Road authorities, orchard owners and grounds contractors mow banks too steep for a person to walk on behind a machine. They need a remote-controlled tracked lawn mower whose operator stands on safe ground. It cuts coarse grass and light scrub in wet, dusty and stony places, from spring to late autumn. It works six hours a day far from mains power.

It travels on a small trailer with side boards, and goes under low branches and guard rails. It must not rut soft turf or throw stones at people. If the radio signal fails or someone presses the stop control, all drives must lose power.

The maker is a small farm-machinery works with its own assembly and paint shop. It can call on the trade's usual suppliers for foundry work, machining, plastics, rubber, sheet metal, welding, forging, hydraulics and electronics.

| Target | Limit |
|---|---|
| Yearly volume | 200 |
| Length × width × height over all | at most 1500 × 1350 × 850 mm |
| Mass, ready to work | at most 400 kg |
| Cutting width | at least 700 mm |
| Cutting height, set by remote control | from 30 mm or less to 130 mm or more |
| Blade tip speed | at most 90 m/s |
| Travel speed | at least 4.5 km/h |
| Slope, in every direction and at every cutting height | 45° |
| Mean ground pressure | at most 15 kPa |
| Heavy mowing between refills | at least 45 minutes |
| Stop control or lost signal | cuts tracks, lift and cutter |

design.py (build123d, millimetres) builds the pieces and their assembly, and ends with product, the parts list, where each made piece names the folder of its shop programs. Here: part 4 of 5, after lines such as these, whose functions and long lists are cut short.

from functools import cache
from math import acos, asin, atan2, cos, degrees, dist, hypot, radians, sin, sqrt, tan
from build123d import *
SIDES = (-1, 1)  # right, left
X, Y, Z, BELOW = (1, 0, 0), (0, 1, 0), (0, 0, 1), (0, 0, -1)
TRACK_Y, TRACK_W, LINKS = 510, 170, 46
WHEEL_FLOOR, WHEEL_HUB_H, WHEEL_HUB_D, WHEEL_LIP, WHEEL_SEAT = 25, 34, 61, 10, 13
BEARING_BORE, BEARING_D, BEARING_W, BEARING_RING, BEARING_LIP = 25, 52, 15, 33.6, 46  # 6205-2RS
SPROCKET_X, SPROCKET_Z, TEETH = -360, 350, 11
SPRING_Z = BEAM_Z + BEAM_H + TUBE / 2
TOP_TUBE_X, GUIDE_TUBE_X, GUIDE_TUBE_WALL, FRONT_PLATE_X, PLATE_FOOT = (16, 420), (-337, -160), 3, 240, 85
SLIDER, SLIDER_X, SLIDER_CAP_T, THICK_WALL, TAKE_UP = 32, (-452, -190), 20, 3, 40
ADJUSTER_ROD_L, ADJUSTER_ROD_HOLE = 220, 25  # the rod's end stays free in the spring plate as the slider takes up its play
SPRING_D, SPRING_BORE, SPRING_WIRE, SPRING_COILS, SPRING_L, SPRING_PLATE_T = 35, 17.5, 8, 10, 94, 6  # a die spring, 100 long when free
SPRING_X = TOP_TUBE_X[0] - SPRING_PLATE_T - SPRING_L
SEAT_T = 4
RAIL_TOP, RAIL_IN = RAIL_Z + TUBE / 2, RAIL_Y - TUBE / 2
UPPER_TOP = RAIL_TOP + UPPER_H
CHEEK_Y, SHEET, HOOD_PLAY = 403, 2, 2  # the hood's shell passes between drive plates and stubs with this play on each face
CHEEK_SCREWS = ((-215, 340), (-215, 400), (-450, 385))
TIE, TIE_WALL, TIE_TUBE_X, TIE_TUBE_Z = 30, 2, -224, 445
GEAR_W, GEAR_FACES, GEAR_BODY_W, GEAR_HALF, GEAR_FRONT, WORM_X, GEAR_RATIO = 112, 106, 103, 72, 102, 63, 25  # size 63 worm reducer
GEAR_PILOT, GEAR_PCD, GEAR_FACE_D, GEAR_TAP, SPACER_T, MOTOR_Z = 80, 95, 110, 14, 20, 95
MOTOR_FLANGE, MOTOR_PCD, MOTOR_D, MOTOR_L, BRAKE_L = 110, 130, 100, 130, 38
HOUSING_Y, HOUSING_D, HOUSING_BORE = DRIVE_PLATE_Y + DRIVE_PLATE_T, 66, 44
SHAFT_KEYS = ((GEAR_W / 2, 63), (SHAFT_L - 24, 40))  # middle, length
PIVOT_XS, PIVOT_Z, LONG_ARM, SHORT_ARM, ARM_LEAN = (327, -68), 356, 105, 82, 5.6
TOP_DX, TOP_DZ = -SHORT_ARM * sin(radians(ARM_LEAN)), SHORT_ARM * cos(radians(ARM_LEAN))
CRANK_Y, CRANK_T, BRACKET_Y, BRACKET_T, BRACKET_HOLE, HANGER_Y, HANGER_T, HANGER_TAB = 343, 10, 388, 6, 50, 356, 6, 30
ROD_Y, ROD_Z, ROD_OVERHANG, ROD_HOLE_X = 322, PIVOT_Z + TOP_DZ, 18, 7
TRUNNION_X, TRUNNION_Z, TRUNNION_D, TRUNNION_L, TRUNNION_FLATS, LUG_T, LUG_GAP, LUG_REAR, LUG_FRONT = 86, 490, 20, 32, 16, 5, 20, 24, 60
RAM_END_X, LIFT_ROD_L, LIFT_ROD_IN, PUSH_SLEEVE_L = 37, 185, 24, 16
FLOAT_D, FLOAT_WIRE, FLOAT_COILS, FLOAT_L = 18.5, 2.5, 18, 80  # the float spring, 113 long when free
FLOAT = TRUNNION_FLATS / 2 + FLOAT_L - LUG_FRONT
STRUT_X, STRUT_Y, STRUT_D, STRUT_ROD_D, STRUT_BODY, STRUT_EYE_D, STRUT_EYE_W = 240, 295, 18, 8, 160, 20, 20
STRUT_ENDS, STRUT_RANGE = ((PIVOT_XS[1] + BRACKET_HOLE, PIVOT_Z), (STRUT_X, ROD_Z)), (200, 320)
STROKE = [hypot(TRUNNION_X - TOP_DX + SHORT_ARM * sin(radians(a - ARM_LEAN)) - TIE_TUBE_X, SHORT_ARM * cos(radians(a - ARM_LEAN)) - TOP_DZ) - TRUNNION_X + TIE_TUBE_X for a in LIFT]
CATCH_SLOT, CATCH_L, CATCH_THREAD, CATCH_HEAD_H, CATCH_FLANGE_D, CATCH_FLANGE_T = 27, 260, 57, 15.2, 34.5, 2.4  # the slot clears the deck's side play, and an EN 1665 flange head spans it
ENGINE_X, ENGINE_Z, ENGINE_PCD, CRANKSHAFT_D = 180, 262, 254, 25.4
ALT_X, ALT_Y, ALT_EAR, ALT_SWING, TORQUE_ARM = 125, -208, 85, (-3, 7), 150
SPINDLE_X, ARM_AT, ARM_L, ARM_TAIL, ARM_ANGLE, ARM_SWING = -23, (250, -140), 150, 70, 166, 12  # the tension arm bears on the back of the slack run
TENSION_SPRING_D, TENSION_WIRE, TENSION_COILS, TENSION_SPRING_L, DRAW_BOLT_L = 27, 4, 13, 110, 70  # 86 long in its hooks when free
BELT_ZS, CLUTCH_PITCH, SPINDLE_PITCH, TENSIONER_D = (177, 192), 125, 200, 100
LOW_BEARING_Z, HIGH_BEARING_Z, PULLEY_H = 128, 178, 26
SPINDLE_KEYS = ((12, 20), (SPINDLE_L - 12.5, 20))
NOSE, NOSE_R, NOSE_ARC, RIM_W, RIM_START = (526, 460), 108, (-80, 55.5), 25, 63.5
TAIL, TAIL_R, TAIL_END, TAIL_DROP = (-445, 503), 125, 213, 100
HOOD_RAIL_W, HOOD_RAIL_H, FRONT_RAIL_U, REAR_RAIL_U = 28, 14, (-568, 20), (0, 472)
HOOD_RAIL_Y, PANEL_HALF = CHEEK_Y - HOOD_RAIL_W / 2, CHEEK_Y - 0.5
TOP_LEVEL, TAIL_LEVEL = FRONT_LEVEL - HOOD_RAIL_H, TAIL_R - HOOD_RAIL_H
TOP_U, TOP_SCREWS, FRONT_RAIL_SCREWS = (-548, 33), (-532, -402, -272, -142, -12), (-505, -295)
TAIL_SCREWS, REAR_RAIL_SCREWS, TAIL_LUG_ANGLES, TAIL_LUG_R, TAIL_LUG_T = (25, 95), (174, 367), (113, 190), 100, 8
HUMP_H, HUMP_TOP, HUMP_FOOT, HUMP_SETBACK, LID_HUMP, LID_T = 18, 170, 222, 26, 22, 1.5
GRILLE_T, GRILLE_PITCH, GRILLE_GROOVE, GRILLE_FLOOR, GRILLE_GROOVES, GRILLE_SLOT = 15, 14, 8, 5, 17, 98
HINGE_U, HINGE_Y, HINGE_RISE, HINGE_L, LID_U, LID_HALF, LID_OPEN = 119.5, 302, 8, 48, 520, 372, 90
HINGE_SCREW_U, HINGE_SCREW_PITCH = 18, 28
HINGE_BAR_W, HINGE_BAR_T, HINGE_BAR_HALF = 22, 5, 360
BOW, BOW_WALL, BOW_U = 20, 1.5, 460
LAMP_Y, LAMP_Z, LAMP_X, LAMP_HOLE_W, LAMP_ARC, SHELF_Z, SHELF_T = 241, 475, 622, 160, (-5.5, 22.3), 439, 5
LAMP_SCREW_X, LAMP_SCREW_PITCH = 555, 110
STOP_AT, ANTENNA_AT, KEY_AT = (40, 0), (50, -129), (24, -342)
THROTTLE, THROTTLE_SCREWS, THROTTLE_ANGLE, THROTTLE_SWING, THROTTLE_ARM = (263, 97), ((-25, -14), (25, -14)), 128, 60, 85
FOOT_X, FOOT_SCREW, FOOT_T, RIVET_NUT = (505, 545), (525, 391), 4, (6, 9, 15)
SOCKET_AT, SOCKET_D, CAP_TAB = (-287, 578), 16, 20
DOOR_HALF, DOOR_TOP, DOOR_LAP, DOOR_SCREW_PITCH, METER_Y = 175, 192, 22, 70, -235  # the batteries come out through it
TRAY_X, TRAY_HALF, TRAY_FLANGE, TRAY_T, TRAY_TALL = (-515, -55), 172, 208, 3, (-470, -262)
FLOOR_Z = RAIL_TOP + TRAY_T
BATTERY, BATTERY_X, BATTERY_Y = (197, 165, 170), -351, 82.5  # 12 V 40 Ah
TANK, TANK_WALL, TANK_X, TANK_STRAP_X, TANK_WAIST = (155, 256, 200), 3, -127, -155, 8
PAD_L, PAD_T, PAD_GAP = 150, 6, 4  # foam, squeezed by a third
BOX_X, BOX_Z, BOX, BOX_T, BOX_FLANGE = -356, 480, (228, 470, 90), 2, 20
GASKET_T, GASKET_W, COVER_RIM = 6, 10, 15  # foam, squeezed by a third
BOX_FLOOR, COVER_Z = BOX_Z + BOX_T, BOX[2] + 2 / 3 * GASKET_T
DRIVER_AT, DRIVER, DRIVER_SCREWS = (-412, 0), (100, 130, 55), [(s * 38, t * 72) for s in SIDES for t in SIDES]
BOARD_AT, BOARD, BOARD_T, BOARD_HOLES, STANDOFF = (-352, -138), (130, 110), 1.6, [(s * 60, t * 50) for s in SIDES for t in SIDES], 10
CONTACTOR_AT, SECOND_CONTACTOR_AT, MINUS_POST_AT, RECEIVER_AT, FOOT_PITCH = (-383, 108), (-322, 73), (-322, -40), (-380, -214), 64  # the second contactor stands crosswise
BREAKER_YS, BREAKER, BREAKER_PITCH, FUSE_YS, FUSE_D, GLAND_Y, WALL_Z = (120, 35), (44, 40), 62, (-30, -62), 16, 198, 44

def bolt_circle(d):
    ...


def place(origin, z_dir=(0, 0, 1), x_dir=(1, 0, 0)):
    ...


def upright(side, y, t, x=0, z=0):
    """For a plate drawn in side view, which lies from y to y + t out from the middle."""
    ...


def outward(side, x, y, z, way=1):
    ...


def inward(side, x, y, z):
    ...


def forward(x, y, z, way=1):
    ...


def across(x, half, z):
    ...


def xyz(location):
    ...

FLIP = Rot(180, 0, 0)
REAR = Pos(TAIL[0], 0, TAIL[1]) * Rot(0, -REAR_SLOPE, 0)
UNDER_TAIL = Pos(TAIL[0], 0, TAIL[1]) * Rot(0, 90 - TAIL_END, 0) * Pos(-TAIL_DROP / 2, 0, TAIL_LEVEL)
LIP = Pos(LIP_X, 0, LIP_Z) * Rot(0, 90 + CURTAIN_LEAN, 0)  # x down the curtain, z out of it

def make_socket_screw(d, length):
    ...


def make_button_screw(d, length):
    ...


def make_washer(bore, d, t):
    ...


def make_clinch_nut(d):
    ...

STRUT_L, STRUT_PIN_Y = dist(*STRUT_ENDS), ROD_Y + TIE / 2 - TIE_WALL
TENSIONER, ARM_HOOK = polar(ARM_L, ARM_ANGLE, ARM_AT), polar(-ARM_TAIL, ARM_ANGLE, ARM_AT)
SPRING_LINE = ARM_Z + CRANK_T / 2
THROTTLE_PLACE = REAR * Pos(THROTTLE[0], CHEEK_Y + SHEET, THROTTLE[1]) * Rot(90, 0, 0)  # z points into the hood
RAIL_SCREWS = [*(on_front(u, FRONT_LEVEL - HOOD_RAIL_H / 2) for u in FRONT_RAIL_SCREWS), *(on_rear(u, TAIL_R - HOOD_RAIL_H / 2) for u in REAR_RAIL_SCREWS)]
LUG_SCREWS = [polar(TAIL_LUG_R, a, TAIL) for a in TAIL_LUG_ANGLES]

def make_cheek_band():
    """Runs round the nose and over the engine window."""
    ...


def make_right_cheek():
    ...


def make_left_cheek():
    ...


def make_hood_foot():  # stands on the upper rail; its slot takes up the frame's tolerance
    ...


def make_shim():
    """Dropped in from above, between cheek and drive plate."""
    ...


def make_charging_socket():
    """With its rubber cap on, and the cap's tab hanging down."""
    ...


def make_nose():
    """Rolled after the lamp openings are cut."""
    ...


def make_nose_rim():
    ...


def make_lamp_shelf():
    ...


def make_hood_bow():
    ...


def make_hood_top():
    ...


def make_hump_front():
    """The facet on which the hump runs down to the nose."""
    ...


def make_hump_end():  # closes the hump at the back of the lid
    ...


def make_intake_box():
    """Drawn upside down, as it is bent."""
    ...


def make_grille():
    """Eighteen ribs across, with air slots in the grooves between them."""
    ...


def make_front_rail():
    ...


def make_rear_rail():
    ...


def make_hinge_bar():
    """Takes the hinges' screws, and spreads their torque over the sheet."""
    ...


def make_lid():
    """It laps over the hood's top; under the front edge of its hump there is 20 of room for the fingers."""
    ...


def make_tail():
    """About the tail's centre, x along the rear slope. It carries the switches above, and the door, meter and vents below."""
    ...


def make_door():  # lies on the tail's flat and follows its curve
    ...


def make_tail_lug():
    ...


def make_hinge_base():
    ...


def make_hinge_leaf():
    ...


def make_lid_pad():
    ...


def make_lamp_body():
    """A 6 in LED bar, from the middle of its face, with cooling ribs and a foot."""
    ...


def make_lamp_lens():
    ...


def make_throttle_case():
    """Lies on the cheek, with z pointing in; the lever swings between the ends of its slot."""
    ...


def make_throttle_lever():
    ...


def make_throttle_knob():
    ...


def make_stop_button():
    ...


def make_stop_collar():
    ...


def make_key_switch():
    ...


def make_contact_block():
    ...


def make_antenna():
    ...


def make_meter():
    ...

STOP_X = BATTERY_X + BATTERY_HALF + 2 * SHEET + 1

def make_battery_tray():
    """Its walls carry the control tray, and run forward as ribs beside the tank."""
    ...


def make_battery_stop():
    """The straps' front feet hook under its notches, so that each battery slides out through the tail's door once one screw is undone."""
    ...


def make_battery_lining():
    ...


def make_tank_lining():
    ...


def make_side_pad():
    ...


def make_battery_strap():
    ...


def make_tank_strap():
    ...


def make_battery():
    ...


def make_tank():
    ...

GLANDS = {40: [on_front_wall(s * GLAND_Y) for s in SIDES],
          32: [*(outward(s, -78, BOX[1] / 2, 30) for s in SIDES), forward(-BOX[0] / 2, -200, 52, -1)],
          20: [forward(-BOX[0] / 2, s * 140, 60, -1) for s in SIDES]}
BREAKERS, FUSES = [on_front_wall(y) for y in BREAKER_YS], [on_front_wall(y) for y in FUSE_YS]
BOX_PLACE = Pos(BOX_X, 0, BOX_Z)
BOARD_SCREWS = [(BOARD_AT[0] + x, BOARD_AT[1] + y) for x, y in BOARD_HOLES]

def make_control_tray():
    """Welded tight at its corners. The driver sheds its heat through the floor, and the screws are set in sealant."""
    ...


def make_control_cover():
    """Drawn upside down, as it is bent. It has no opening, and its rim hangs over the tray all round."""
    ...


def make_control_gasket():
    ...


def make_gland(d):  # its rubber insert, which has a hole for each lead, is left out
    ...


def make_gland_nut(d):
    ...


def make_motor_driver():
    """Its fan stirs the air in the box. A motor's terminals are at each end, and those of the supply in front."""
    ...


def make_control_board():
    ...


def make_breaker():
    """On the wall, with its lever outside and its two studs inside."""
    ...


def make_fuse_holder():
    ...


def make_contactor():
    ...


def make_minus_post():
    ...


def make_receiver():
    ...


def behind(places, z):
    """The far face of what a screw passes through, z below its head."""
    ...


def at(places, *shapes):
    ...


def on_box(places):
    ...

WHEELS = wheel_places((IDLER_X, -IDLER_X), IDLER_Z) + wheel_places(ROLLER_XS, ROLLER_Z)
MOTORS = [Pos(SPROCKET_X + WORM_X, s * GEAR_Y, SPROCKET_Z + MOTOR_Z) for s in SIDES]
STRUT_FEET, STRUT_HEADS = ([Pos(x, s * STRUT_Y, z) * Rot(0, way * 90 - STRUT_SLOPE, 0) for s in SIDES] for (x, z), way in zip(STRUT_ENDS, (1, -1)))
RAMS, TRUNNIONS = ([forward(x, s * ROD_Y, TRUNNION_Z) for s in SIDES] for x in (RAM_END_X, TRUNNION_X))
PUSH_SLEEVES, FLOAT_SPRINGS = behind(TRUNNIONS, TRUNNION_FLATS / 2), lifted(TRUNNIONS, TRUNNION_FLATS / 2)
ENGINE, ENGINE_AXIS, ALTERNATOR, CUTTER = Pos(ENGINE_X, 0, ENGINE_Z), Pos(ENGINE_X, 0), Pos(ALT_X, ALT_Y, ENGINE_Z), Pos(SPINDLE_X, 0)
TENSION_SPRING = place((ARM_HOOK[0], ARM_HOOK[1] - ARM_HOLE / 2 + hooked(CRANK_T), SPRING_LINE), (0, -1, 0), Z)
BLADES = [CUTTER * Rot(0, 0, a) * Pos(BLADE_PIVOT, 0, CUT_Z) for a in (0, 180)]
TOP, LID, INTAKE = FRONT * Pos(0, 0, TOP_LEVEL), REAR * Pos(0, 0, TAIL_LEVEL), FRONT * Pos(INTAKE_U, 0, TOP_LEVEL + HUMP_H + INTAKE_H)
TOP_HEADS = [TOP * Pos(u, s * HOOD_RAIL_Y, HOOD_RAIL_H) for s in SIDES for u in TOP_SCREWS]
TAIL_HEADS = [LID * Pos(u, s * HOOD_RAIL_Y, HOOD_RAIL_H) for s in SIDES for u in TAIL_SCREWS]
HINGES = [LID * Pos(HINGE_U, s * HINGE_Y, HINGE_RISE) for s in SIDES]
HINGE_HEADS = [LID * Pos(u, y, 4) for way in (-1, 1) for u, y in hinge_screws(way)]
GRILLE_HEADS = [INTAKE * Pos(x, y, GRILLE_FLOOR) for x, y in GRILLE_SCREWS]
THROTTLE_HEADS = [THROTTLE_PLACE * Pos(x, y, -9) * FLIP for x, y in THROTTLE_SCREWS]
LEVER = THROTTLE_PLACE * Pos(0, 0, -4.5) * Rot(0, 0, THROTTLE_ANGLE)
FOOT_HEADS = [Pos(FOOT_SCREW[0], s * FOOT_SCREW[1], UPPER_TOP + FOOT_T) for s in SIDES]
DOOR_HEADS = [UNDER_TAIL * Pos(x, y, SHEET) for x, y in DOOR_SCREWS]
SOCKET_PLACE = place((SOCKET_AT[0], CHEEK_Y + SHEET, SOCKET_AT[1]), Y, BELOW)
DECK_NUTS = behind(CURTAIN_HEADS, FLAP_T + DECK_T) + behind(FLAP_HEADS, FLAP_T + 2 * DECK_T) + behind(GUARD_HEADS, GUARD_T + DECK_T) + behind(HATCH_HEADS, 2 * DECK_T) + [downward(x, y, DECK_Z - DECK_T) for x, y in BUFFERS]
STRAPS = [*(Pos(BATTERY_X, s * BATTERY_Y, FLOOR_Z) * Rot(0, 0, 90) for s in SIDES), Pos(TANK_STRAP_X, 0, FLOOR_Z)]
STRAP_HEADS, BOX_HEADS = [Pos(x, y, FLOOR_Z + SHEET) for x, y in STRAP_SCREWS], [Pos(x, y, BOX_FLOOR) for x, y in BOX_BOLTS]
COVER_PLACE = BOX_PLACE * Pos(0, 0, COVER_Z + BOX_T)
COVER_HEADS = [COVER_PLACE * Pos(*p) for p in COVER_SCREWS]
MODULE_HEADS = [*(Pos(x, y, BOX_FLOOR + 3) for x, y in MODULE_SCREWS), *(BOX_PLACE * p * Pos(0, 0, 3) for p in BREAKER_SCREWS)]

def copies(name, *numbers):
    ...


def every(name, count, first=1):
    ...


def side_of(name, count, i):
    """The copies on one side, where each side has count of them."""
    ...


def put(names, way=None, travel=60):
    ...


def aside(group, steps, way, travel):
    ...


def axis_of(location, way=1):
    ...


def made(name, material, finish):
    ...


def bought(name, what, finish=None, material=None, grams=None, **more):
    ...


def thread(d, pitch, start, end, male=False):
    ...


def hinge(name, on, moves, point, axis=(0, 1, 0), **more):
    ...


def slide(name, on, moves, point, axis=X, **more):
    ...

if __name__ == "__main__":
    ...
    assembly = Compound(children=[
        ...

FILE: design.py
        upright(-1, CHEEK_Y, SHEET) * make_right_cheek(),  # Right cheek-1
        upright(1, CHEEK_Y, SHEET) * make_left_cheek(),  # Left cheek-1
        *at([upright(s, CHEEK_Y, SHEET) for s in SIDES], make_cheek_band()),  # Cheek band
        *at([place((FOOT_SCREW[0], s * CHEEK_Y, UPPER_TOP), x_dir=(-s, 0, 0)) for s in SIDES], make_hood_foot()),  # Hood foot
        SOCKET_PLACE * make_charging_socket(),  # Charging socket-1
        *at(behind([SOCKET_PLACE], SHEET) + behind(on_box(FUSES), BOX_T), make_gland_nut(16)),  # Ring nut
        upright(1, 0, 0, *NOSE) * make_nose(),  # Nose-1
        *at([upright(s, CHEEK_Y - RIM_W, RIM_W, *NOSE) for s in SIDES], make_nose_rim()),  # Nose rim
        *at([Pos(0, s * LAMP_Y, SHELF_Z) for s in SIDES], make_lamp_shelf()),  # Lamp shelf
        REAR * across(BOW_U, CHEEK_Y, TAIL_LEVEL - LID_T - 3 - BOW / 2) * make_hood_bow(),  # Hood bow-1
        *at([LID * Pos(BOW_U, s * HINGE_Y, -LID_T - 3) * FLIP for s in SIDES], make_lid_pad()),  # Lid pad
        *at([Pos(LAMP_X, s * LAMP_Y, LAMP_Z) for s in SIDES], make_lamp_body()),  # Lamp body
        *at([Pos(LAMP_X, s * LAMP_Y, LAMP_Z) for s in SIDES], make_lamp_lens()),  # Lamp lens
        *at([Pos(LAMP_SCREW_X, s * LAMP_Y + t * LAMP_SCREW_PITCH / 2, SHELF_Z + SHELF_T + 3) for s in SIDES for t in SIDES], make_socket_screw(5, 10)),  # Lamp screw
        *at([place((x, s * HOUSING_Y, z), (0, s, 0), Z) for s in SIDES for x, z in CHEEK_SCREWS], make_shim()),  # Shim
        *at([outward(s, x, CHEEK_Y + SHEET, z) for s in SIDES for x, z in CHEEK_SCREWS], make_button_screw(6, 12)),  # Cheek screw
        *at(FOOT_HEADS, make_button_screw(6, 16)),  # Foot screw
        *at(behind(FOOT_HEADS, FOOT_T), make_washer(*RIVET_NUT)),  # Foot nut
        TOP * make_hood_top(),  # Hood top-1
        TOP * place((TOP_U[1], 0, -SHEET), (HUMP_H, 0, HUMP_SETBACK), Y) * Pos(0, 0, -SHEET) * make_hump_front(),  # Hump front-1
        LID * forward(HINGE_U + 1.5, 0, -LID_T) * make_hump_end(),  # Hump end-1
        INTAKE * FLIP * make_intake_box(),  # Intake box-1
        INTAKE * make_grille(),  # Grille-1
        *at(GRILLE_HEADS, make_socket_screw(4, 10)),  # Grille screw
        *at(behind(GRILLE_HEADS, GRILLE_FLOOR + SHEET), make_clinch_nut(4)),  # Grille nut
        *at([TOP * Pos(0, s * HOOD_RAIL_Y) for s in SIDES], make_front_rail()),  # Front rail
        *at([LID * Pos(0, s * HOOD_RAIL_Y) for s in SIDES], make_rear_rail()),  # Rear rail
        *at(TOP_HEADS + TAIL_HEADS, make_button_screw(5, 20)),  # Panel screw
        *at(behind(TOP_HEADS + TAIL_HEADS, HOOD_RAIL_H + SHEET), make_clinch_nut(5)),  # Panel nut
        *at([outward(s, x, CHEEK_Y + SHEET, z) for s in SIDES for x, z in RAIL_SCREWS + LUG_SCREWS], make_button_screw(5, 12)),  # Side screw
        REAR * make_tail(),  # Tail-1
        UNDER_TAIL * make_door(),  # Door-1
        *at(DOOR_HEADS, make_button_screw(5, 8)),  # Door screw
        *at(behind(DOOR_HEADS, 2 * SHEET), make_clinch_nut(5)),  # Door nut
        *at([upright(s, CHEEK_Y - TAIL_LUG_T, TAIL_LUG_T, *TAIL) * Rot(0, 0, a) for s in SIDES for a in TAIL_LUG_ANGLES], make_tail_lug()),  # Tail lug
        LID * make_lid(),  # Lid-1

        *at(HINGES, make_hinge_base()),  # Hinge base
        *at(HINGES, make_hinge_leaf()),  # Hinge leaf
        *at(HINGE_HEADS, make_button_screw(5, 12)),  # Hinge screw
        *at([LID * Pos(HINGE_U + way * HINGE_SCREW_U, 0, -t - HINGE_BAR_T) for way, t in zip(SIDES, (SHEET, LID_T))], make_hinge_bar()),  # Hinge bar
        LID * Pos(*STOP_AT) * make_stop_button(),  # Stop button-1
        LID * Pos(*STOP_AT) * make_stop_collar(),  # Stop collar-1
        LID * Pos(*STOP_AT, -SHEET) * make_contact_block(),  # Stop contacts-1
        LID * Pos(*KEY_AT) * make_key_switch(),  # Key switch-1
        LID * Pos(*KEY_AT, -SHEET) * make_contact_block(),  # Key contacts-1
        LID * Pos(*ANTENNA_AT) * make_antenna(),  # Antenna-1
        UNDER_TAIL * Pos(0, METER_Y) * make_meter(),  # Battery meter-1
        THROTTLE_PLACE * make_throttle_case(),  # Throttle case-1
        LEVER * make_throttle_lever(),  # Throttle lever-1
        LEVER * Pos(THROTTLE_ARM, 0) * make_throttle_knob(),  # Throttle knob-1
        *at(THROTTLE_HEADS, make_button_screw(5, 16)),  # Throttle screw
        *at(behind(THROTTLE_HEADS, 9 + SHEET), make_clinch_nut(5)),  # Throttle nut

        Pos(0, 0, RAIL_TOP) * make_battery_tray(),  # Battery tray-1
        forward(STOP_X, 0, FLOOR_Z) * make_battery_stop(),  # Battery stop-1
        *at(behind(STRAP_HEADS, SHEET + TRAY_T) + behind(BOX_HEADS, BOX_T + TRAY_T), make_clinch_nut(6)),  # Tray nut
        *at([Pos(BATTERY_X, s * BATTERY_Y, FLOOR_Z) for s in SIDES], make_battery()),  # Battery
        *at(STRAPS[:2], make_battery_strap()),  # Battery strap
        Pos(TANK_X, 0, FLOOR_Z) * make_tank(),  # Fuel tank-1
        STRAPS[2] * make_tank_strap(),  # Tank strap-1
        *at(STRAPS[:2], make_battery_lining()),  # Battery lining
        STRAPS[2] * make_tank_lining(),  # Tank lining-1
        *at([inward(s, BATTERY_X, TRAY_HALF - TRAY_T, FLOOR_Z + 24) for s in SIDES], make_side_pad()),  # Side pad
        *at(STRAP_HEADS + BOX_HEADS, make_socket_screw(6, 10)),  # Tray screw
        BOX_PLACE * make_control_tray(),  # Control tray-1
        COVER_PLACE * FLIP * make_control_cover(),  # Control cover-1
        BOX_PLACE * Pos(0, 0, COVER_Z - GASKET_T) * make_control_gasket(),  # Control gasket-1
        *at(COVER_HEADS, make_button_screw(4, 12)),  # Cover screw
        *at(behind(COVER_HEADS, COVER_Z - BOX[2] + 2 * BOX_T), make_clinch_nut(4)),  # Cover nut
        *at(on_box(GLANDS[40]), make_gland(40)),  # Gland
        *at(behind(on_box(GLANDS[40]), BOX_T), make_gland_nut(40)),  # Gland nut
        *at(on_box(GLANDS[32]), make_gland(32)),  # Loom gland
        *at(behind(on_box(GLANDS[32]), BOX_T), make_gland_nut(32)),  # Loom gland nut
        *at(on_box(GLANDS[20]), make_gland(20)),  # Battery gland
        *at(behind(on_box(GLANDS[20]), BOX_T), make_gland_nut(20)),  # Battery gland nut
        *at(MODULE_HEADS, make_socket_screw(4, 8)),  # Module screw
        *at(behind(MODULE_HEADS, 3 + BOX_T), make_clinch_nut(4)),  # Module nut
        Pos(*DRIVER_AT, BOX_FLOOR) * make_motor_driver(),  # Motor driver-1
        *at([Pos(x, y, BOX_Z) for x, y in BOARD_SCREWS], make_washer(3, 4.2, STANDOFF)),  # Standoff
        Pos(*BOARD_AT, BOX_Z + STANDOFF) * make_control_board(),  # Control board-1
        *at([Pos(x, y, BOX_Z + STANDOFF + BOARD_T) for x, y in BOARD_SCREWS], make_socket_screw(3, 8)),  # Board screw
        BOX_PLACE * BREAKERS[0] * make_breaker(),  # Breaker-1
        BOX_PLACE * BREAKERS[1] * make_breaker(),  # Charging breaker-1
        *at(on_box(FUSES), make_fuse_holder()),  # Fuse holder
        *at([Pos(*CONTACTOR_AT, BOX_FLOOR), Pos(*SECOND_CONTACTOR_AT, BOX_FLOOR) * Rot(0, 0, 90)], make_contactor()),  # Contactor
        Pos(*MINUS_POST_AT, BOX_FLOOR) * make_minus_post(),  # Minus post-1
        Pos(*RECEIVER_AT, BOX_FLOOR) * make_receiver(),  # Receiver-1
    ])

    STEEL, STRONG, SOFT, FREE = "mild steel S235", "structural steel S355", "steel DC01", "free-cutting steel 11SMnPb30"
    BLACK, ZINC, PLASTIC, RUBBER, ALLOY = "#17181b paint", "zinc steel", "black plastic", "#2b2b2d rubber", "aluminium"
    SIDE_NAMES = ("right", "left")
    ENGINE_UNIT = "petrol motor, vertical-shaft V-twin 726 cc 17 kW, 24 V electric start, with silencer"
    REDUCER_UNIT = "worm gearbox reducer size 63, 25:1, 25 mm hollow output, grease-filled with double-lip seals"
    MOTOR_UNIT = "brushless motor 24 V 1500 W 3200 rpm with Hall sensors and 8 N m spring-applied brake"
    ACTUATOR_UNIT = "linear actuator 24 V 60 W 1500 N, 100 mm stroke, self-locking, with limit switches and a position potentiometer"
    CLUTCH_UNIT = "electromagnetic clutch-brake 24 V 50 W 110 N m with two-groove SPA 125 pulley"
    ALTERNATOR_UNIT = "alternator 28 V 70 A with regulator and SPA 63 pulley"
    TENSION_UNIT, LAMP_UNIT = "flat idler pulley 100 x 35 on a sealed bearing, bore 10", "LED light bar 24 V 18 W"
    HINGE_UNIT, THROTTLE_UNIT = "torque hinge 48 mm 4 N m with 90 degree stop", "throttle control with friction lever"
    STRUT_UNIT = "gas strut 8/18, 50 N, 120 stroke, 320 between its eyes"
    STOP_UNIT, KEY_UNIT = "emergency stop button 22 mm, 1 NC + 1 NO", "key switch 22 mm off-run-start"

    pieces = {}
    for name in ("Upper rail", "Cross tube", "Rear bar", "Bumper stub", "Post", "Eye pad", "Drive plate", "Tie tube", "Clevis lug", "Pivot bracket",
                 "Catch lug", "Beam tube", "Top tube", "Front beam plate", "Rear beam plate", "Spring plate", "Slider cap", "Carrier plate", "Guide block", "Guide web",
                 "Guide rod", "Bell crank", "Tie rod", "Trunnion lug", "Tension arm", "Hood foot", "Deck top", "Deck side", "Deck rib", "Hatch", "Flap strip", "Platform", "Lamp shelf", "Hood bow", "Tail lug", "Hinge bar",
                 "Battery tray", "Battery stop", "Battery strap", "Tank strap"):
        pieces |= made(name, STEEL, BLACK)
    for name in ("Right cheek", "Left cheek", "Cheek band", "Nose", "Nose rim", "Hood top", "Hump front", "Hump end", "Belt guard", "Front cover", "Rear cover", "Intake box", "Tail", "Door", "Lid"):
        pieces |= made(name, SOFT, BLACK)
    for names, material, finish in (
        (("Lower rail", "Bumper", "Front tube", "Front post", "Guide tube", "Slider", "Pivot hub", "Hanger", "Gusset", "Axle", "Drive housing", "Spindle housing", "Blade hub", "Blade bar"), STRONG, BLACK),
        (("Drive shaft", "Spindle", "Pivot post", "Strut pin", "Blade bush"), "steel C45", "blackened steel"),
        (("Hub cap", "Spring seat", "Trunnion", "Push sleeve", "Strut post", "Spindle spacer", "Bearing spacer"), FREE, ZINC),
        (("End washer",), STEEL, ZINC),
        (("Sprocket",), "cast steel", ZINC),
        (("Tip sleeve", "Top sleeve"), "phosphor bronze", "bronze"),
        (("Idler", "Roller"), "PBT-GF30", "#26282c plastic"),  # takes up no water, so that the bearings stay tight
        (("Tail pipe",), STEEL, "black paint"),
        (("Control tray", "Control cover"), "aluminium 5052-H32", ALLOY),
        (("Control gasket",), "foam", RUBBER),
        (("Reducer spacer",), "aluminium 6061-T6", ALLOY),
        (("Blade",), "wear steel 450 HB", "blackened steel"),
        (("Curtain", "Rear flap"), "rubber EPDM", RUBBER),
        (("Front rail", "Rear rail"), "aluminium 6063-T6", BLACK),
        (("Grille",), "HDPE", PLASTIC),
        (("Control board",), "FR4", "green plastic"),
    ):
        for name in names:
            pieces |= made(name, material, finish)
    for what, names in {
        "ISO4017 M6x12": ["Rail screw"], "ISO4017 M8x16": ["Spindle housing bolt"], "ISO4017 M8x20": ["Engine bolt", "Alternator bolt"], "ISO4017 M8x80": ["Strut bolt"],
        "ISO4017 M10x25": ["Tip bolt", "Bar bolt", "End bolt", "Platform bolt"], "ISO4017 M10x30": ["Wheel bolt"], "ISO4017 M10x50": ["Torque pin", "Tension bolt"],
        "ISO4017 M10x65": ["Guide bolt", "Top bolt"], "ISO4017 M12x30": ["Pivot bolt"], "ISO10642 M12x40": ["Blade bolt"],
        "ISO4762 M3x8": ["Board screw"], "ISO4762 M4x8": ["Module screw"], "ISO4762 M4x10": ["Grille screw"], "ISO4762 M5x10": ["Lamp screw"],
        "ISO4762 M6x10": ["Tray screw", "Guard screw"], "ISO4762 M8x20": ["Motor screw"], "ISO4762 M8x50": ["Housing screw"],
        "ISO7380 M4x12": ["Cover screw"], "ISO7380 M5x8": ["Door screw"], "ISO7380 M5x12": ["Side screw", "Hinge screw"], "ISO7380 M5x16": ["Throttle screw"], "ISO7380 M5x20": ["Panel screw"],
        "ISO7380 M6x10": ["Hatch screw"], "ISO7380 M6x12": ["Cheek screw"], "ISO7380 M6x16": ["Foot screw", "Curtain screw", "Flap screw"], "ISO7380 M8x16": ["Strut screw"],
        "ISO7040 M8": ["Clevis nut", "Draw nut"], "ISO7040 M10": ["Guide nut", "Top nut", "Torque pin nut", "Platform nut"], "ISO7040 M12": ["Lift rod nut", "Blade nut"],
        "ISO4032 M8": ["Draw stop nut"], "ISO4032 M16": ["Adjuster nut", "Catch nut"], "ISO4035 M16": ["Adjuster lock nut", "Rod lock nut"], "ISO4035 M12": ["Ram nut", "Height nut"], f"ROD M16x{ADJUSTER_ROD_L}": ["Adjuster rod"], f"ROD M12x{LIFT_ROD_L}": ["Lift rod"],
        "ISO7089 M8": ["Draw washer"], "ISO7089 M10": ["Guide washer", "Tip washer", "Top washer"], "ISO7089 M12": ["Float washer", "Blade washer"],
        "CLINCH M4": ["Grille nut", "Cover nut", "Module nut"], "CLINCH M5": ["Panel nut", "Throttle nut", "Door nut"], "CLINCH M6": ["Deck nut", "Tray nut"], "STANDOFF M3x10": ["Standoff"],
        "FOOT 10x3": ["Lid pad"],
    }.items():
        for name in names:
            pieces |= bought(name, what)
    pieces["Slider cap"]["threads"] = [thread(16, 2, (0, 0, 0), (0, 0, SLIDER_CAP_T))]
    for name in ("Curtain screw", "Strut screw"):
        pieces[name]["finish"] = ZINC
    for name in ("Panel screw", "Side screw", "Hinge screw", "Cheek screw", "Foot screw", "Grille screw", "Door screw"):
        pieces[name]["finish"] = "blackened steel"
    for piece in (
        bought("Eye bolt", "eye bolt DIN 580 M12", ZINC, "steel", 180, threads=[thread(12, 1.75, (0, 0, 0), (0, 0, -20.5), True)]),
        *(bought(name, "blind rivet nut M6, flush head", ZINC, "steel", 4, threads=[thread(6, 1, (0, 0, 0), (0, 0, RIVET_NUT[2]))]) for name in ("Foot nut", "Rail nut")),
        bought("Shim", "slotted shim for M6, 2 thick; 0.5 to 4 as the gap asks", "stainless steel", "stainless steel", 13),
        bought("Lock washer", "wedge-lock washer pair M10", ZINC, "steel", 2),
        bought("Small lock washer", "wedge-lock washer pair M8", ZINC, "steel", 1.5),
        bought("Clevis screw", "shoulder screw ISO 7379 10 x 30, M8", "blackened steel", "steel", 33, threads=[thread(8, 1.25, (0, 0, -30), (0, 0, -43), True)]),
        bought("Catch bolt", f"hexagon flange bolt M16 x {CATCH_L}, head to EN 1665", ZINC, "steel", 470, threads=[thread(16, 2, (0, 0, CATCH_THREAD - CATCH_L), (0, 0, -CATCH_L), True)]),
        bought("Track spring", "die spring JIS B 5012, extra heavy, 35 x 17.5, free length 100, 490 N/mm", "#9a5a3c paint", "spring steel", 420),
        *(bought(f"{where} bearing {which}", "sealed ball bearing 6205-2RS, 25 x 52 x 15", "steel", "steel", grams) for where in ("Wheel", "Drive") for which, grams in (("inner", 42), ("outer", 86))),
        *(bought(f"Spindle bearing {which}", "sealed ball bearing 6305-2RS, 25 x 62 x 17", "steel", "steel", grams) for which, grams in (("inner", 75), ("outer", 155))),
        bought("Tube plug", "ribbed tube plug 40 x 40", PLASTIC, "LDPE", 8),
        bought("Bumper plug", "ribbed tube plug 25 x 25", PLASTIC, "LDPE", 3),
        bought("Wheel circlip", "internal circlip DIN 472 52 x 2", "blackened steel", "spring steel", 8, flexible=True),
        bought("Spindle circlip", "internal circlip DIN 472 62 x 2", "blackened steel", "spring steel", 11, flexible=True),
        bought("Track", "rubber track 170 x 60 x 46 with steel cords and core bars", RUBBER, "rubber", 17000),
        bought("Reducer case", REDUCER_UNIT, "#8d9296 paint", ALLOY, 3600, threads=[
            *(thread(8, 1.25, (x, y, s * GEAR_FACES / 2), (x, y, s * (GEAR_FACES / 2 - GEAR_TAP))) for x, y in bolt_circle(GEAR_PCD) for s in SIDES),
            *(thread(8, 1.25, (WORM_X + x, MOTOR_Z, z), (WORM_X + x, MOTOR_Z - 12, z)) for x, z in bolt_circle(MOTOR_PCD))]),
        bought("Worm wheel", REDUCER_UNIT, "bronze", "bronze", 2000),
        bought("Worm", REDUCER_UNIT, "steel", "steel", 700),
        bought("Motor stator", MOTOR_UNIT, ALLOY, ALLOY, 4500),
        bought("Motor rotor", MOTOR_UNIT, "steel", "steel", 1700),
        bought("Motor brake", MOTOR_UNIT, "black paint", "steel", 1200),
        *(bought(name, f"parallel key DIN 6885 A 8 x 7 x {key[1]}", "steel", "steel") for name, key in zip(("Reducer key", "Sprocket key", "Hub key", "Pulley key"), SHAFT_KEYS + SPINDLE_KEYS)),
        bought("Pivot bush", "flanged wrapped plain bush 20 x 23 x 30 x 11.5, PTFE-lined", "bronze", "bronze", 12),
        bought("Float spring", "compression spring, wire 2.5, outside 18.5, 16 active coils, ground, free length 113, 6.1 N/mm", ZINC, "spring steel", 35),
        bought("Strut cylinder", STRUT_UNIT, "black paint", "steel", 130),
        bought("Strut rod", STRUT_UNIT, "blackened steel", "steel", 85),
        bought("Buffer", "rubber buffer 25 x 30 with an M6 x 10 stud", RUBBER, "rubber", 25, threads=[thread(6, 1, (0, 0, 0), (0, 0, -10), True)]),
        bought("Actuator case", ACTUATOR_UNIT, ALLOY, ALLOY, 950),
        bought("Actuator ram", ACTUATOR_UNIT, "stainless steel", "stainless steel", 250, threads=[thread(12, 1.75, (0, 0, 0), (0, 0, -28))]),
        bought("Curtain washer", "large washer ISO 7093 M6", ZINC, "steel", 3),
        bought("Spindle pulley", "dished two-groove V-belt pulley SPA 200, bore 25 with keyway", "dark grey paint", "cast iron", 3100),
        bought("Tension pulley", TENSION_UNIT, ZINC, "steel", 380),
        bought("Tension hub", TENSION_UNIT, ZINC, "steel", 120),
        bought("Tension spring", "extension spring with hooks, wire 4, outside 27, 13 coils, free length 86, 16.5 N/mm", ZINC, "spring steel", 100, flexible=True),
        bought("Draw bolt", "eye bolt DIN 444 M8 x 70", ZINC, "steel", 38, threads=[thread(8, 1.25, (0, 0, -12), (0, 0, -DRAW_BOLT_L), True)]),
        bought("Cutter belt", "wrapped high-capacity V-belt SPA 932 with aramid cords, length within 2, of a matched pair", RUBBER, "rubber", 115),
        bought("Alternator belt", "cogged V-belt XPA 757", RUBBER, "rubber", 85),
        bought("Pipe clamp", "exhaust sleeve clamp 30 x 40", ZINC, "steel", 70),
        bought("Engine block", ENGINE_UNIT, "#4d5052 paint", ALLOY, 21000, threads=[thread(8, 1.25, (x, y, 0), (x, y, 15)) for x, y in bolt_circle(ENGINE_PCD)]),
        bought("Engine shroud", ENGINE_UNIT, PLASTIC, "PP", 5000),
        bought("Oil cap", ENGINE_UNIT, "#d9a21b plastic", "PA6", 60),
        bought("Silencer", ENGINE_UNIT, "black paint", "steel", 3000),
        bought("Crankshaft", ENGINE_UNIT, "steel", "steel", 13000, threads=[thread(11.1, 1.27, (0, 0, -83), (0, 0, -50))]),
        bought("Engine pulley", "V-belt pulley SPA 140, bore 1 in with keyway", "dark grey paint", "cast iron", 1100),
        bought("Clutch rotor", CLUTCH_UNIT, ZINC, "steel", 2900),
        bought("Clutch field", CLUTCH_UNIT, ZINC, "steel", 1600),
        bought("Crankshaft washer", "clutch washer 7/16 x 36 x 4", ZINC, "steel", 28),
        bought("Crankshaft bolt", "hexagon bolt 7/16-20 UNF x 1 1/4", ZINC, "steel", 35, threads=[thread(11.1, 1.27, (0, 0, 0), (0, 0, -32), True)]),
        bought("Alternator case", ALTERNATOR_UNIT, "#77797b paint", ALLOY, 3400, threads=[thread(8, 1.25, (s * ALT_EAR, 0, 0), (s * ALT_EAR, 0, 14)) for s in SIDES]),
        bought("Alternator rotor", ALTERNATOR_UNIT, "steel", "steel", 2200),
        bought("Lamp body", LAMP_UNIT, "black paint", ALLOY, 380),
        bought("Lamp lens", LAMP_UNIT, "white plastic", "PC", 20),
        bought("Hinge base", HINGE_UNIT, "black paint", "zinc", 50),
        bought("Hinge leaf", HINGE_UNIT, "black paint", "zinc", 45),
        bought("Stop button", STOP_UNIT, "#d42a22 plastic", "PA6", 25),
        bought("Stop collar", STOP_UNIT, "yellow plastic", "PA6", 8),
        bought("Stop contacts", STOP_UNIT, PLASTIC, "PA6", 30),
        bought("Key switch", KEY_UNIT, PLASTIC, "PA6", 40),
        bought("Key contacts", KEY_UNIT, PLASTIC, "PA6", 30),
        bought("Antenna", "2.4 GHz antenna with SMA bulkhead socket", PLASTIC, "TPE", 15),
        bought("Battery meter", "snap-in battery meter 24 V", PLASTIC, "ABS", 25),
        bought("Throttle case", THROTTLE_UNIT, ZINC, "steel", 110),
        bought("Throttle lever", THROTTLE_UNIT, ZINC, "steel", 20),
        bought("Throttle knob", THROTTLE_UNIT, PLASTIC, "PA6", 25),
        bought("Battery", "sealed lead-acid battery 12 V 40 Ah", "dark grey plastic", "ABS", 12500),
        bought("Fuel tank", "fuel tank 7 l with vented cap and cock", PLASTIC, "HDPE", 900),
        *(bought(name, f"self-adhesive soft EPDM foam strip 30 x 6 x {length}", RUBBER, "foam") for name, length in (("Battery lining", 490), ("Tank lining", 550), ("Side pad", PAD_L))),
        bought("Small grommet", "cable grommet 7 x 11", RUBBER, "rubber", 1),
        *(bought(name, f"cable gland M{d} with {insert}", PLASTIC, "PA6", grams, threads=[thread(d, 1.5, (0, 0, 0), (0, 0, -10), True)])
          for name, d, insert, grams in (("Gland", 40, "a multi-hole insert", 55), ("Loom gland", 32, "an insert to suit", 32), ("Battery gland", 20, "a 6 to 12 mm seal", 11))),
        *(bought(name, f"gland lock nut M{d} x 1.5", PLASTIC, "PA6", grams, threads=[thread(d, 1.5, (0, 0, 0), (0, 0, 6))])
          for name, d, grams in (("Gland nut", 40, 5), ("Loom gland nut", 32, 4), ("Battery gland nut", 20, 2), ("Ring nut", 16, 2))),
        bought("Motor driver", "two-channel brushless motor driver 24 V, 2 x 75 A (150 A peak), with fan and cooling base", "black paint", ALLOY, 1100),
        bought("Breaker", "sealed panel circuit breaker 48 V DC 200 A, with switch lever", PLASTIC, "PA6", 170),
        bought("Charging breaker", "sealed panel circuit breaker 48 V DC 100 A", PLASTIC, "PA6", 160),
        bought("Fuse holder", "sealed panel fuse holder with a 15 A fuse, 6.3 x 32", PLASTIC, "PA6", 15, threads=[thread(FUSE_D, 1.5, (0, 0, 0), (0, 0, -12), True)]),
        bought("Charging socket", "two-pole panel socket 15 A with a rubber cap", RUBBER, "PA6", 25, threads=[thread(SOCKET_D, 1.5, (0, 0, 0), (0, 0, -20), True)]),
        bought("Contactor", "sealed DC contactor 200 A (400 A for a minute), coil 24 V 6 W", "grey plastic", "PA6", 400),
        bought("Minus post", "insulated terminal post M8, 250 A", PLASTIC, "PA6", 50),
        bought("Receiver", "2.4 GHz radio receiver, 10 channels, 5 V, with failsafe", PLASTIC, "ABS", 20),
    ):
        pieces |= piece

    # Screws that have no lock nut or wedge-lock washer are set with medium threadlocker, which joins doesn't list
    bodies, joints, couples, joins, loops, drives, stops, springs, followers = {"frame": []}, [], [], [], [], [], [], [], []

    def join(kind, first, *others):
        joins.extend([first, other, kind] for other in others)

    def pairs(kind, firsts, seconds):
        joins.extend([a, b, kind] for a, b in zip(firsts, seconds))

    def wheel_copy(k):
        return f"Idler-{k + 1}" if k < 8 else f"Roller-{k - 7}"

    def shaft_end(k, way):
        return [put(f"{name}-{k}", way, 40) for name in ("End washer", "Lock washer", "End bolt")]

    def pivoted(lever, k, way):
        """A lever with its hub, bushes and post; way points to the post's tapped end."""
        back = [-v for v in way]
        return [put(lever), put(f"Pivot hub-{k}", way, 20), put(f"Pivot bush-{2 * k - 1}", way, 15), put(f"Pivot bush-{2 * k}", back, 15), put(f"Pivot post-{k}", back, 50)]

    def bearing(where, k):
        return [f"{where} bearing inner-{k}", f"{where} bearing outer-{k}"]

    # The deck hangs on four equal cranks, and carries the engine and the cutter.
    joints += [hinge("right front crank", "frame", "right front crank", (PIVOT_XS[0], -CRANK_Y - CRANK_T / 2, PIVOT_Z)),
               hinge("deck", "right front crank", "deck", (PIVOT_XS[0] - LONG_ARM, -HANGER_Y - HANGER_T / 2, PIVOT_Z))]
    bodies["deck"] = [
        "Deck top-1", *every("Deck side", 2), *every("Hanger", 4), *every("Gusset", 4), *every("Deck rib", 2), *every("Deck nut", len(DECK_NUTS)), *every("Buffer", 2), "Hatch-1", *every("Hatch screw", 4),
        *every("Small lock washer", 10), "Front cover-1", "Rear cover-1", "Small grommet-1", *every("Catch bolt", 2), *every("Catch nut", 4), "Curtain-1", *every("Curtain washer", 11), *every("Curtain screw", 11),
        "Rear flap-1", "Flap strip-1", *every("Flap screw", 6), "Spindle housing-1", *every("Spindle housing bolt", 4), *every("Spindle bearing outer", 2), "Bearing spacer-1", "Spindle circlip-1",
        "Pivot post-5", "Pivot bolt-5", "Tension spring-1", "Draw bolt-1", "Draw stop nut-1", "Draw washer-1", "Draw nut-1", *every("Cutter belt", 2), "Belt guard-1", *every("Guard screw", 8), "Platform-1", *every("Platform bolt", 4),
        *every("Platform nut", 4), "Engine block-1", "Engine shroud-1", "Oil cap-1", "Silencer-1", "Tail pipe-1", "Pipe clamp-1", *every("Engine bolt", 4), "Clutch field-1", "Torque pin-1", "Torque pin nut-1",
        "Alternator case-1", *every("Alternator bolt", 2), "Alternator belt-1"]
    bodies["cutter"] = ["Spindle-1", *every("Spindle bearing inner", 2), "Hub key-1", "Pulley key-1", "Spindle spacer-1", "Blade hub-1", "Blade bar-1", *every("Bar bolt", 4), *every("Blade bush", 2),
                        *every("Blade bolt", 2), *every("Blade washer", 2), *every("Blade nut", 2), "Spindle pulley-1", *copies("End washer", 5, 6), *copies("End bolt", 5, 6), *every("Lock washer", 6, 5)]
    bodies["crankshaft"] = ["Crankshaft-1", "Engine pulley-1", "Clutch rotor-1", "Crankshaft washer-1", "Crankshaft bolt-1"]
    bodies["alternator"], bodies["tension pulley"] = ["Alternator rotor-1"], ["Tension pulley-1"]
    bodies["tension arm"] = ["Tension arm-1", "Pivot hub-5", *every("Pivot bush", 2, 9), "Tension hub-1", "Tension bolt-1"]
    # The draw nut, outside the platform, is run up until the stop nut meets the wall: 460 N. The arm then keeps the belts tight through 10 of stretch.
    joints += [hinge("cutter", "deck", "cutter", (SPINDLE_X, 0, HIGH_BEARING_Z), Z), hinge("crankshaft", "deck", "crankshaft", xyz(ENGINE), Z), hinge("alternator", "deck", "alternator", xyz(ALTERNATOR), Z),
               hinge("tension arm", "deck", "tension arm", (*ARM_AT, SPRING_LINE), Z, range=[0, ARM_SWING]), hinge("tension pulley", "tension arm", "tension pulley", (*TENSIONER, BELT_ZS[0]), Z)]
    springs.append({"copy": "Tension spring-1", "from": ["tension arm", xyz(TENSION_SPRING)], "to": ["deck", xyz(TENSION_SPRING * Pos(0, 0, TENSION_SPRING_L))]})
    stops.append({"joint": "tension arm", "at": 0, "between": ["Tension pulley-1", "Cutter belt-1"]})
    couples += [{"follows": "crankshaft", "drive": "cutter", "between": ["Clutch rotor-1", "Spindle pulley-1"], "belt": "Cutter belt-1"},
                {"follows": "tension pulley", "drive": "cutter", "between": ["Tension pulley-1", "Spindle pulley-1"], "belt": "Cutter belt-2", "crossed": True},
                {"follows": "alternator", "drive": "crankshaft", "between": ["Alternator rotor-1", "Engine pulley-1"], "belt": "Alternator belt-1"}]
    # Of the engine's 51 N m at 3200 rpm the alternator takes 11, and the cutter 35 (38 at most), through two belts rated 7.7 kW each, at 95%.
    # The brake is the clutch's. Spinning holds the blades out.
    drives.append({"joint": "cutter", "by": ["Engine block-1", "Crankshaft-1"], "rated": 53, "peak": 58, "speed": round(3200 * 6 * CLUTCH_PITCH / SPINDLE_PITCH), "brake": True})
    for k, blade in enumerate(BLADES, 1):
        bodies[f"blade {k}"] = [f"Blade-{k}"]
        joints.append(hinge(f"blade {k}", "cutter", f"blade {k}", xyz(blade), Z, holds_by="load"))

    for i, (s, side) in enumerate(zip(SIDES, SIDE_NAMES)):
        n = i + 1
        # Track drive: 4.5 N m (the driver allows 8.8) and 3200 rpm at the motor, 25:1 at 73%: 5 km/h. A turn on the spot takes 63 N m, a 45 degree slope 128.
        bodies[f"{side} sprocket"] = [f"{name}-{n}" for name in ("Sprocket", "Drive shaft", "Reducer key", "Sprocket key", "Worm wheel", "Drive bearing inner")] + [copy for name in ("End washer", "Lock washer", "End bolt") for copy in side_of(name, 2, i)]
        bodies[f"{side} rotor"] = [f"Motor rotor-{n}", f"Worm-{n}"]
        joints += [hinge(f"{side} track", "frame", f"{side} sprocket", (SPROCKET_X, s * TRACK_Y, SPROCKET_Z)), hinge(f"{side} rotor", "frame", f"{side} rotor", xyz(MOTORS[i]), Z)]
        couples.append({"follows": f"{side} rotor", "drive": f"{side} track", "ratio": GEAR_RATIO, "between": [f"Worm-{n}", f"Worm wheel-{n}"], "unit": True})
        drives.append({"joint": f"{side} track", "by": [f"Motor stator-{n}", f"Motor rotor-{n}"], "rated": 82, "peak": 160, "speed": round(3200 * 6 / GEAR_RATIO), "brake": True})
        # The nut on the rod sets the track's tension: 2940 N on the idler, at 6 mm of spring, which the drive's peak pull (2300 N there) doesn't overcome.
        # With the nut run back, the idler slides forward to free the track. With the nut set, it only recoils from a stone, by 10 at most.
        bodies[f"{side} adjuster"] = [f"{name}-{n}" for name in ("Slider", "Slider cap", "Adjuster rod", "Rod lock nut")] + side_of("Carrier plate", 2, i) + [f"Axle-{2 * n}"]
        bodies[f"{side} adjuster nut"] = [f"{name}-{n}" for name in ("Adjuster nut", "Adjuster lock nut", "Spring seat")]
        joints += [slide(f"{side} adjuster", "frame", f"{side} adjuster", (GUIDE_TUBE_X[0], s * TRACK_Y, SPRING_Z), range=[0, TAKE_UP], after={f"{side} adjuster nut": -180 * TAKE_UP}),
                   {"name": f"{side} adjuster nut", "type": "screw", "on": f"{side} adjuster", "moves": f"{side} adjuster nut", "at": [SPRING_X - SEAT_T, s * TRACK_Y, SPRING_Z], "axis": X, "pitch": 2,
                    "range": [-180 * TAKE_UP, 0]}]
        springs.append({"copy": f"Track spring-{n}", "from": [f"{side} adjuster nut", [SPRING_X, s * TRACK_Y, SPRING_Z]], "to": ["frame", [SPRING_X + SPRING_L, s * TRACK_Y, SPRING_Z]]})
        stops += [{"joint": f"{side} adjuster", "at": TAKE_UP, "between": [f"Carrier plate-{2 * n}", f"Guide tube-{n}"]},
                  {"joint": f"{side} adjuster", "at": 0, "between": [f"Idler-{4 * n}", f"Track-{n}"]}]
        stations = [f"{side} {half} {station}" for station in ("front idler", "rear idler", "first roller", "second roller") for half in ("outer", "inner")]
        for name, k in zip(stations, (*range(4 * i, 4 * i + 4), *range(8 + 4 * i, 12 + 4 * i))):
            on = f"{side} adjuster" if "rear" in name else "frame"
            bodies[name] = [wheel_copy(k), f"Wheel bearing outer-{k + 1}", f"Wheel circlip-{k + 1}"]
            bodies[on] += [f"{part}-{k + 1}" for part in ("Wheel bearing inner", "Hub cap", "Wheel bolt")]
            joints.append(hinge(name, on, name, xyz(WHEELS[k] * Pos(0, 0, WHEEL_SEAT + BEARING_W / 2))))
            couples.append({"follows": name, "drive": f"{side} track", "between": [wheel_copy(k), f"Sprocket-{n}"], "belt": f"Track-{n}"})
            join("press", wheel_copy(k), f"Wheel bearing outer-{k + 1}")
            join("snap", wheel_copy(k), f"Wheel circlip-{k + 1}")
        # Lift: the actuator pushes the trunnion, which carries the tie rod, and this turns two cranks. Its brake is its self-locking screw
        for k, end, x in zip((2 * n - 1, 2 * n), ("front", "rear"), PIVOT_XS):
            crank = f"{side} {end} crank"
            bodies[crank] = [f"{name}-{k}" for name in ("Bell crank", "Pivot hub", "Tip sleeve", "Tip washer", "Tip bolt", "Top sleeve", "Top bolt", "Top washer", "Top nut")] + side_of("Pivot bush", 2, k - 1)
            if k > 1:
                joints.append(hinge(crank, "frame", crank, (x, s * (CRANK_Y + CRANK_T / 2), PIVOT_Z)))
                loops.append({"between": ["deck", crank], "at": [x - LONG_ARM, s * (HANGER_Y + HANGER_T / 2), PIVOT_Z], "axis": Y})
        bodies[f"{side} tie rod"] = [f"Tie rod-{n}", *side_of("Trunnion lug", 2, i), f"Strut pin-{2 * n}", f"Strut screw-{n}"]
        bodies[f"{side} actuator"], bodies[f"{side} trunnion"] = [f"Actuator case-{n}"], [f"Trunnion-{n}"]
        bodies[f"{side} ram"] = [f"{name}-{n}" for name in ("Actuator ram", "Lift rod", "Ram nut", "Push sleeve", "Float spring", "Float washer", "Lift rod nut")] + side_of("Height nut", 2, i)
        # The gas strut bears up to a tenth of the deck's weight on its side, and damps it; the float spring, at 200 N, keeps the deck on its setting on a slope.
        bodies[f"{side} strut"], bodies[f"{side} strut rod"] = [f"Strut cylinder-{n}"], [f"Strut rod-{n}"]
        joints += [hinge(f"{side} actuator", "frame", f"{side} actuator", (TIE_TUBE_X, s * ROD_Y, TRUNNION_Z)),
                   slide(f"{side} lift", f"{side} actuator", f"{side} ram", (TIE_TUBE_X + 150, s * ROD_Y, TRUNNION_Z), range=[round(v, 1) for v in STROKE]),
                   slide(f"{side} float", f"{side} ram", f"{side} trunnion", xyz(TRUNNIONS[i]), range=[0, FLOAT]),
                   hinge(f"{side} tie rod", f"{side} trunnion", f"{side} tie rod", xyz(TRUNNIONS[i])),
                   hinge(f"{side} strut", "frame", f"{side} strut", xyz(STRUT_FEET[i])),
                   slide(f"{side} strut rod", f"{side} strut", f"{side} strut rod", xyz(STRUT_FEET[i] * Pos(0, 0, STRUT_BODY)), axis_of(STRUT_FEET[i]), range=[round(v - STRUT_L, 1) for v in STRUT_RANGE])]
        loops += [*({"between": [f"{side} tie rod", f"{side} {end} crank"], "at": [x + TOP_DX, s * ROD_Y, ROD_Z], "axis": Y} for end, x in zip(("front", "rear"), PIVOT_XS)),
                  {"between": [f"{side} strut rod", f"{side} tie rod"], "at": xyz(STRUT_HEADS[i]), "axis": Y}]
        springs.append({"copy": f"Float spring-{n}", "from": [f"{side} trunnion", xyz(FLOAT_SPRINGS[i])], "to": [f"{side} ram", xyz(FLOAT_SPRINGS[i] * Pos(0, 0, FLOAT_L))]})
        stops += [{"joint": f"{side} float", "at": 0, "between": [f"Trunnion-{n}", f"Push sleeve-{n}"]}, {"joint": f"{side} float", "at": FLOAT, "between": [f"Trunnion lug-{2 * n}", f"Float washer-{n}"]}]
        followers.append({"joint": f"{side} float", "between": [f"Trunnion-{n}", f"Push sleeve-{n}"], "toward": -1})
        drives.append({"joint": f"{side} lift", "by": [f"Actuator case-{n}", f"Actuator ram-{n}"], "rated": 1500, "peak": 2000, "speed": 10, "brake": True})

        # MIG fillets; the sheet of the hood is stitched
        join("weld", f"Lower rail-{n}", *every("Cross tube", 2), "Rear bar-1", f"Upper rail-{n}", f"Drive plate-{n}", f"Front post-{n}", f"Post-{n}")
        join("weld", f"Upper rail-{n}", f"Bumper stub-{n}", f"Catch lug-{n}", *side_of("Pivot bracket", 2, i))
        join("weld", f"Bumper stub-{n}", "Front tube-1", "Bumper-1", f"Eye pad-{n}")
        join("weld", "Rear bar-1", f"Eye pad-{n + 2}")
        join("weld", "Tie tube-1", f"Drive plate-{n}", *side_of("Clevis lug", 2, i))
        join("weld", f"Beam tube-{n}", *side_of("Front beam plate", 2, i), *side_of("Rear beam plate", 2, i), f"Top tube-{n}", *every("Axle", 2, 2 * n + 3))
        join("weld", f"Top tube-{n}", f"Spring plate-{n}", f"Front post-{n}", *side_of("Front beam plate", 2, i))
        join("weld", f"Guide tube-{n}", f"Post-{n}", *side_of("Rear beam plate", 2, i))
        join("weld", f"Axle-{2 * n - 1}", *side_of("Front beam plate", 2, i))
        join("weld", f"Axle-{2 * n}", *side_of("Carrier plate", 2, i))
        join("weld", f"Slider-{n}", f"Slider cap-{n}", *side_of("Carrier plate", 2, i))
        join("weld", f"Guide rod-{n}", *side_of("Guide web", 2, i))
        pairs("weld", side_of("Guide web", 2, i), side_of("Guide block", 2, i))
        join("weld", f"Tie rod-{n}", *side_of("Trunnion lug", 2, i))
        join("weld", "Deck top-1", f"Deck side-{n}", f"Deck rib-{n}", *side_of("Hanger", 2, i), *side_of("Gusset", 2, i))
        join("weld", f"Deck side-{n}", *every("Deck rib", 2))
        pairs("weld", side_of("Hanger", 2, i), side_of("Gusset", 2, i))
        join("weld", f"{side.title()} cheek-1", f"Cheek band-{n}", "Hood bow-1")
        join("weld", f"Cheek band-{n}", "Nose-1", f"Nose rim-{n}", f"Hood foot-{n}")
        join("weld", "Nose-1", f"Lamp shelf-{n}")
        join("weld", "Tail-1", *side_of("Tail lug", 2, i))
        join("press", f"Drive shaft-{n}", f"Drive bearing inner-{n}")
        join("press", "Spindle-1", f"Spindle bearing inner-{n}")
        join("crimp", f"Upper rail-{n}", f"Foot nut-{n}", f"Rail nut-{n}")
        join("press", "Rear bar-1", f"Tube plug-{n}")
        join("press", f"Bumper stub-{n}", f"Tube plug-{n + 2}")
        join("press", "Bumper-1", f"Bumper plug-{n}")
        join("glue", "Hood bow-1", f"Lid pad-{n}")
        join("glue", f"Lamp body-{n}", f"Lamp lens-{n}")  # sealed in, as sold
    for k, lever in enumerate([*every("Bell crank", 4), "Tension arm-1"]):
        join("weld", lever, f"Pivot hub-{k + 1}")
        join("press", f"Pivot hub-{k + 1}", *side_of("Pivot bush", 2, k))
    join("clamp", "Pipe clamp-1", "Tail pipe-1", "Silencer-1")
    join("weld", "Hood top-1", "Hump front-1", "Intake box-1")
    join("weld", "Lid-1", "Hump end-1", "Hinge bar-2")
    join("weld", "Tail-1", "Hinge bar-1")
    join("weld", "Battery tray-1", *every("Cross tube", 2), "Battery stop-1")
    join("press", "Battery tray-1", *every("Tray nut", 8))
    join("press", "Deck top-1", *every("Deck nut", len(DECK_NUTS)))
    join("press", "Intake box-1", *every("Grille nut", 4))
    join("press", "Hood top-1", *every("Panel nut", 10))
    join("press", "Tail-1", *every("Panel nut", 4, 11), *every("Door nut", 4))
    join("press", "Left cheek-1", *every("Throttle nut", 2))
    join("press", "Control tray-1", *every("Cover nut", 4), *every("Module nut", 14), *every("Standoff", 4))
    join("glue", "Control cover-1", "Control gasket-1")
    join("snap", "Rear cover-1", "Small grommet-1")
    join("snap", "Tail-1", "Battery meter-1")
    join("snap", "Spindle housing-1", "Spindle circlip-1")
    join("glue", "Control tray-1", "Receiver-1")  # foam tape
    pairs("glue", every("Battery strap", 2), every("Battery lining", 2))
    join("glue", "Tank strap-1", "Tank lining-1")
    join("glue", "Battery tray-1", *every("Side pad", 2))
    join("press", "Torque pin-1", "Clutch field-1")  # only the rubber bush in the arm's eye grips the pin, and it isn't drawn

    bodies["lid"] = ["Lid-1", "Hump end-1", *every("Hinge leaf", 2), *every("Hinge screw", 4, 5), "Hinge bar-2"]
    bodies["throttle"] = ["Throttle lever-1", "Throttle knob-1"]
    joints += [hinge("lid", "frame", "lid", xyz(HINGES[0]), (0, -1, 0), range=[0, LID_OPEN], holds_by=["Hinge base-1", "Hinge leaf-1"]),
               hinge("throttle", "frame", "throttle", xyz(LEVER), Y, range=[0, THROTTLE_SWING], holds_by=["Throttle case-1", "Throttle lever-1"])]
    stops += [{"joint": "lid", "at": 0, "between": ["Lid-1", "Lid pad-1"]}, {"joint": "lid", "at": LID_OPEN, "between": ["Hinge leaf-1", "Hinge base-1"]},
              *({"joint": "throttle", "at": a, "between": ["Throttle lever-1", "Throttle case-1"]} for a in (0, THROTTLE_SWING))]

    # Order of assembly. First the welded frame, with both track beams.
    order = [put(every("Cross tube", 2)), put("Lower rail-1", (0, -1, 0)), put("Lower rail-2", Y), put("Rear bar-1", (-1, 0, 0)), put(every("Upper rail", 2), Z), put(every("Drive plate", 2), Z),
             *aside("tray", [put("Battery tray-1"), put(every("Tray nut", 8), BELOW, 20), put("Battery stop-1", Z)], Z, 60),
             put("Tie tube-1", Z), put(copies("Clevis lug", 2, 4), Z), put(copies("Clevis lug", 1, 3), Z), put(every("Pivot bracket", 4), Z), put(every("Catch lug", 2), Z), put(every("Bumper stub", 2), Z),
             put("Front tube-1", Z), put("Bumper-1", X, 200), put(every("Eye pad", 4), Z)]
    for i, s in enumerate(SIDES):
        n, out, back = i + 1, (0, s, 0), (0, -s, 0)
        order += [put([f"Front post-{n}", f"Post-{n}"], out), *aside(f"beam {n}", [
            put(f"Beam tube-{n}"), put(every("Axle", 2, 2 * n + 3), out, 130), put([f"Top tube-{n}", f"Guide tube-{n}"], Z), put(f"Spring plate-{n}", Z),
            put([f"Front beam plate-{2 * n - 1}", f"Rear beam plate-{2 * n - 1}"], out), put([f"Front beam plate-{2 * n}", f"Rear beam plate-{2 * n}"], back), put(f"Axle-{2 * n - 1}", out, 130)], BELOW, 100)]
    order += [put(every("Eye bolt", 4), Z), put(every("Foot nut", 2), Z, 30), put("Rail nut-1", (0, -1, 0), 30), put("Rail nut-2", Y, 30), put("Rail screw-1", (0, -1, 0), 30), put("Rail screw-2", Y, 30),
              put("Tube plug-1", (0, -1, 0), 30), put("Tube plug-2", Y, 30), put([*copies("Tube plug", 3, 4), *every("Bumper plug", 2)], (-1, 0, 0), 30)]

    # Running gear and track drives
    for i, s in enumerate(SIDES):
        n, out, back = i + 1, (0, s, 0), (0, -s, 0)
        order += [put(f"Track spring-{n}", Z), put(f"Spring seat-{n}", Z)]  # laid in ahead of the guide tube; the rod is pushed through them
        order += aside(f"adjuster {n}", [
            put(f"Slider-{n}"), put(f"Slider cap-{n}", X), put(f"Carrier plate-{2 * n - 1}", out), put(f"Carrier plate-{2 * n}", back), put(f"Axle-{2 * n}", out, 130), put(f"Adjuster rod-{n}", X),
            *(put(f"{name}-{n}", X, 240) for name in ("Rod lock nut", "Adjuster lock nut", "Adjuster nut"))], (-1, 0, 0), 400)
        order += aside(f"guide {n}", [put(f"Guide rod-{n}"), put(side_of("Guide web", 2, i), Z), put(side_of("Guide block", 2, i), Z)], BELOW, 80)
        order += [put(side_of("Guide washer", 4, i), out), put(side_of("Guide bolt", 4, i), out, 90), put(side_of("Guide nut", 4, i), back, 30)]
        for k in (*range(4 * i, 4 * i + 4), *range(8 + 4 * i, 12 + 4 * i)):
            way = axis_of(WHEELS[k])
            order += aside(f"wheel {k + 1}", [put(wheel_copy(k)), put(bearing("Wheel", k + 1), way, 40), put(f"Wheel circlip-{k + 1}", way, 20)], way, 35)
            order += [put(f"Hub cap-{k + 1}", way, 20), put(f"Wheel bolt-{k + 1}", way, 40)]
        order += aside(f"gearmotor {n}", [put([f"Reducer case-{n}", f"Worm wheel-{n}", f"Worm-{n}"]), put([f"Motor stator-{n}", f"Motor rotor-{n}", f"Motor brake-{n}"], Z), put(side_of("Motor screw", 4, i), Z, 180),
                                          put(f"Reducer spacer-{n}", out, 20)], Z, 250)
        order += [put(f"Drive housing-{n}", out), put(side_of("Housing screw", 4, i), out, 110),
                  *aside(f"drive shaft {n}", [put(f"Drive shaft-{n}"), put(bearing("Drive", n), out), put([f"Reducer key-{n}", f"Sprocket key-{n}"], Z, 20)], out, 260),
                  put(f"Sprocket-{n}", out), *shaft_end(2 * n - 1, out), *shaft_end(2 * n, back)]

    order += [put("Side pad-1", Y, 20), put("Side pad-2", (0, -1, 0), 20)]
    for n in (1, 2):
        order += aside(f"battery {n}", [put(f"Battery strap-{n}"), put(f"Battery lining-{n}", BELOW, 200), put(f"Battery-{n}", BELOW, 200)], (-1, 0, 0), 450)
    order.append(put(every("Tray screw", 2), Z, 200))

    # The deck is built on a bench, and lifted into the frame.
    # Belts and tracks are endless: they are laid over their wheels while slack, then tensioned. The order calls that wound
    lip = axis_of(LIP)
    order += aside("deck", [
        put("Deck top-1"), put(every("Deck nut", 11), axis_of(LIP, -1), 5), put(every("Deck nut", 6, 12), X, 10), put(every("Deck nut", 8, 18), BELOW, 10), put(every("Deck nut", 4, 26), Z, 10),
        put(every("Deck nut", 2, 30), BELOW, 10), put(every("Deck rib", 2), BELOW), put("Deck side-1", (0, -1, 0)), put("Deck side-2", Y), put(every("Hanger", 4), Z), put(every("Gusset", 4), Z), put(every("Buffer", 2), Z, 20),
        put("Spindle housing-1", Z), put(every("Small lock washer", 4), BELOW, 50), put(every("Spindle housing bolt", 4), BELOW, 50),
        *aside("spindle", [put("Spindle-1"), put(bearing("Spindle", 1), BELOW), put("Bearing spacer-1", Z, 80), put(bearing("Spindle", 2), Z), put("Pulley key-1", X, 20)], Z, 100),
        put("Spindle circlip-1", Z, 40), put("Spindle pulley-1", Z), *shaft_end(6, Z),
        put("Spindle spacer-1", BELOW, 40), put("Hub key-1", X, 20), put("Blade hub-1", BELOW), *shaft_end(5, BELOW),
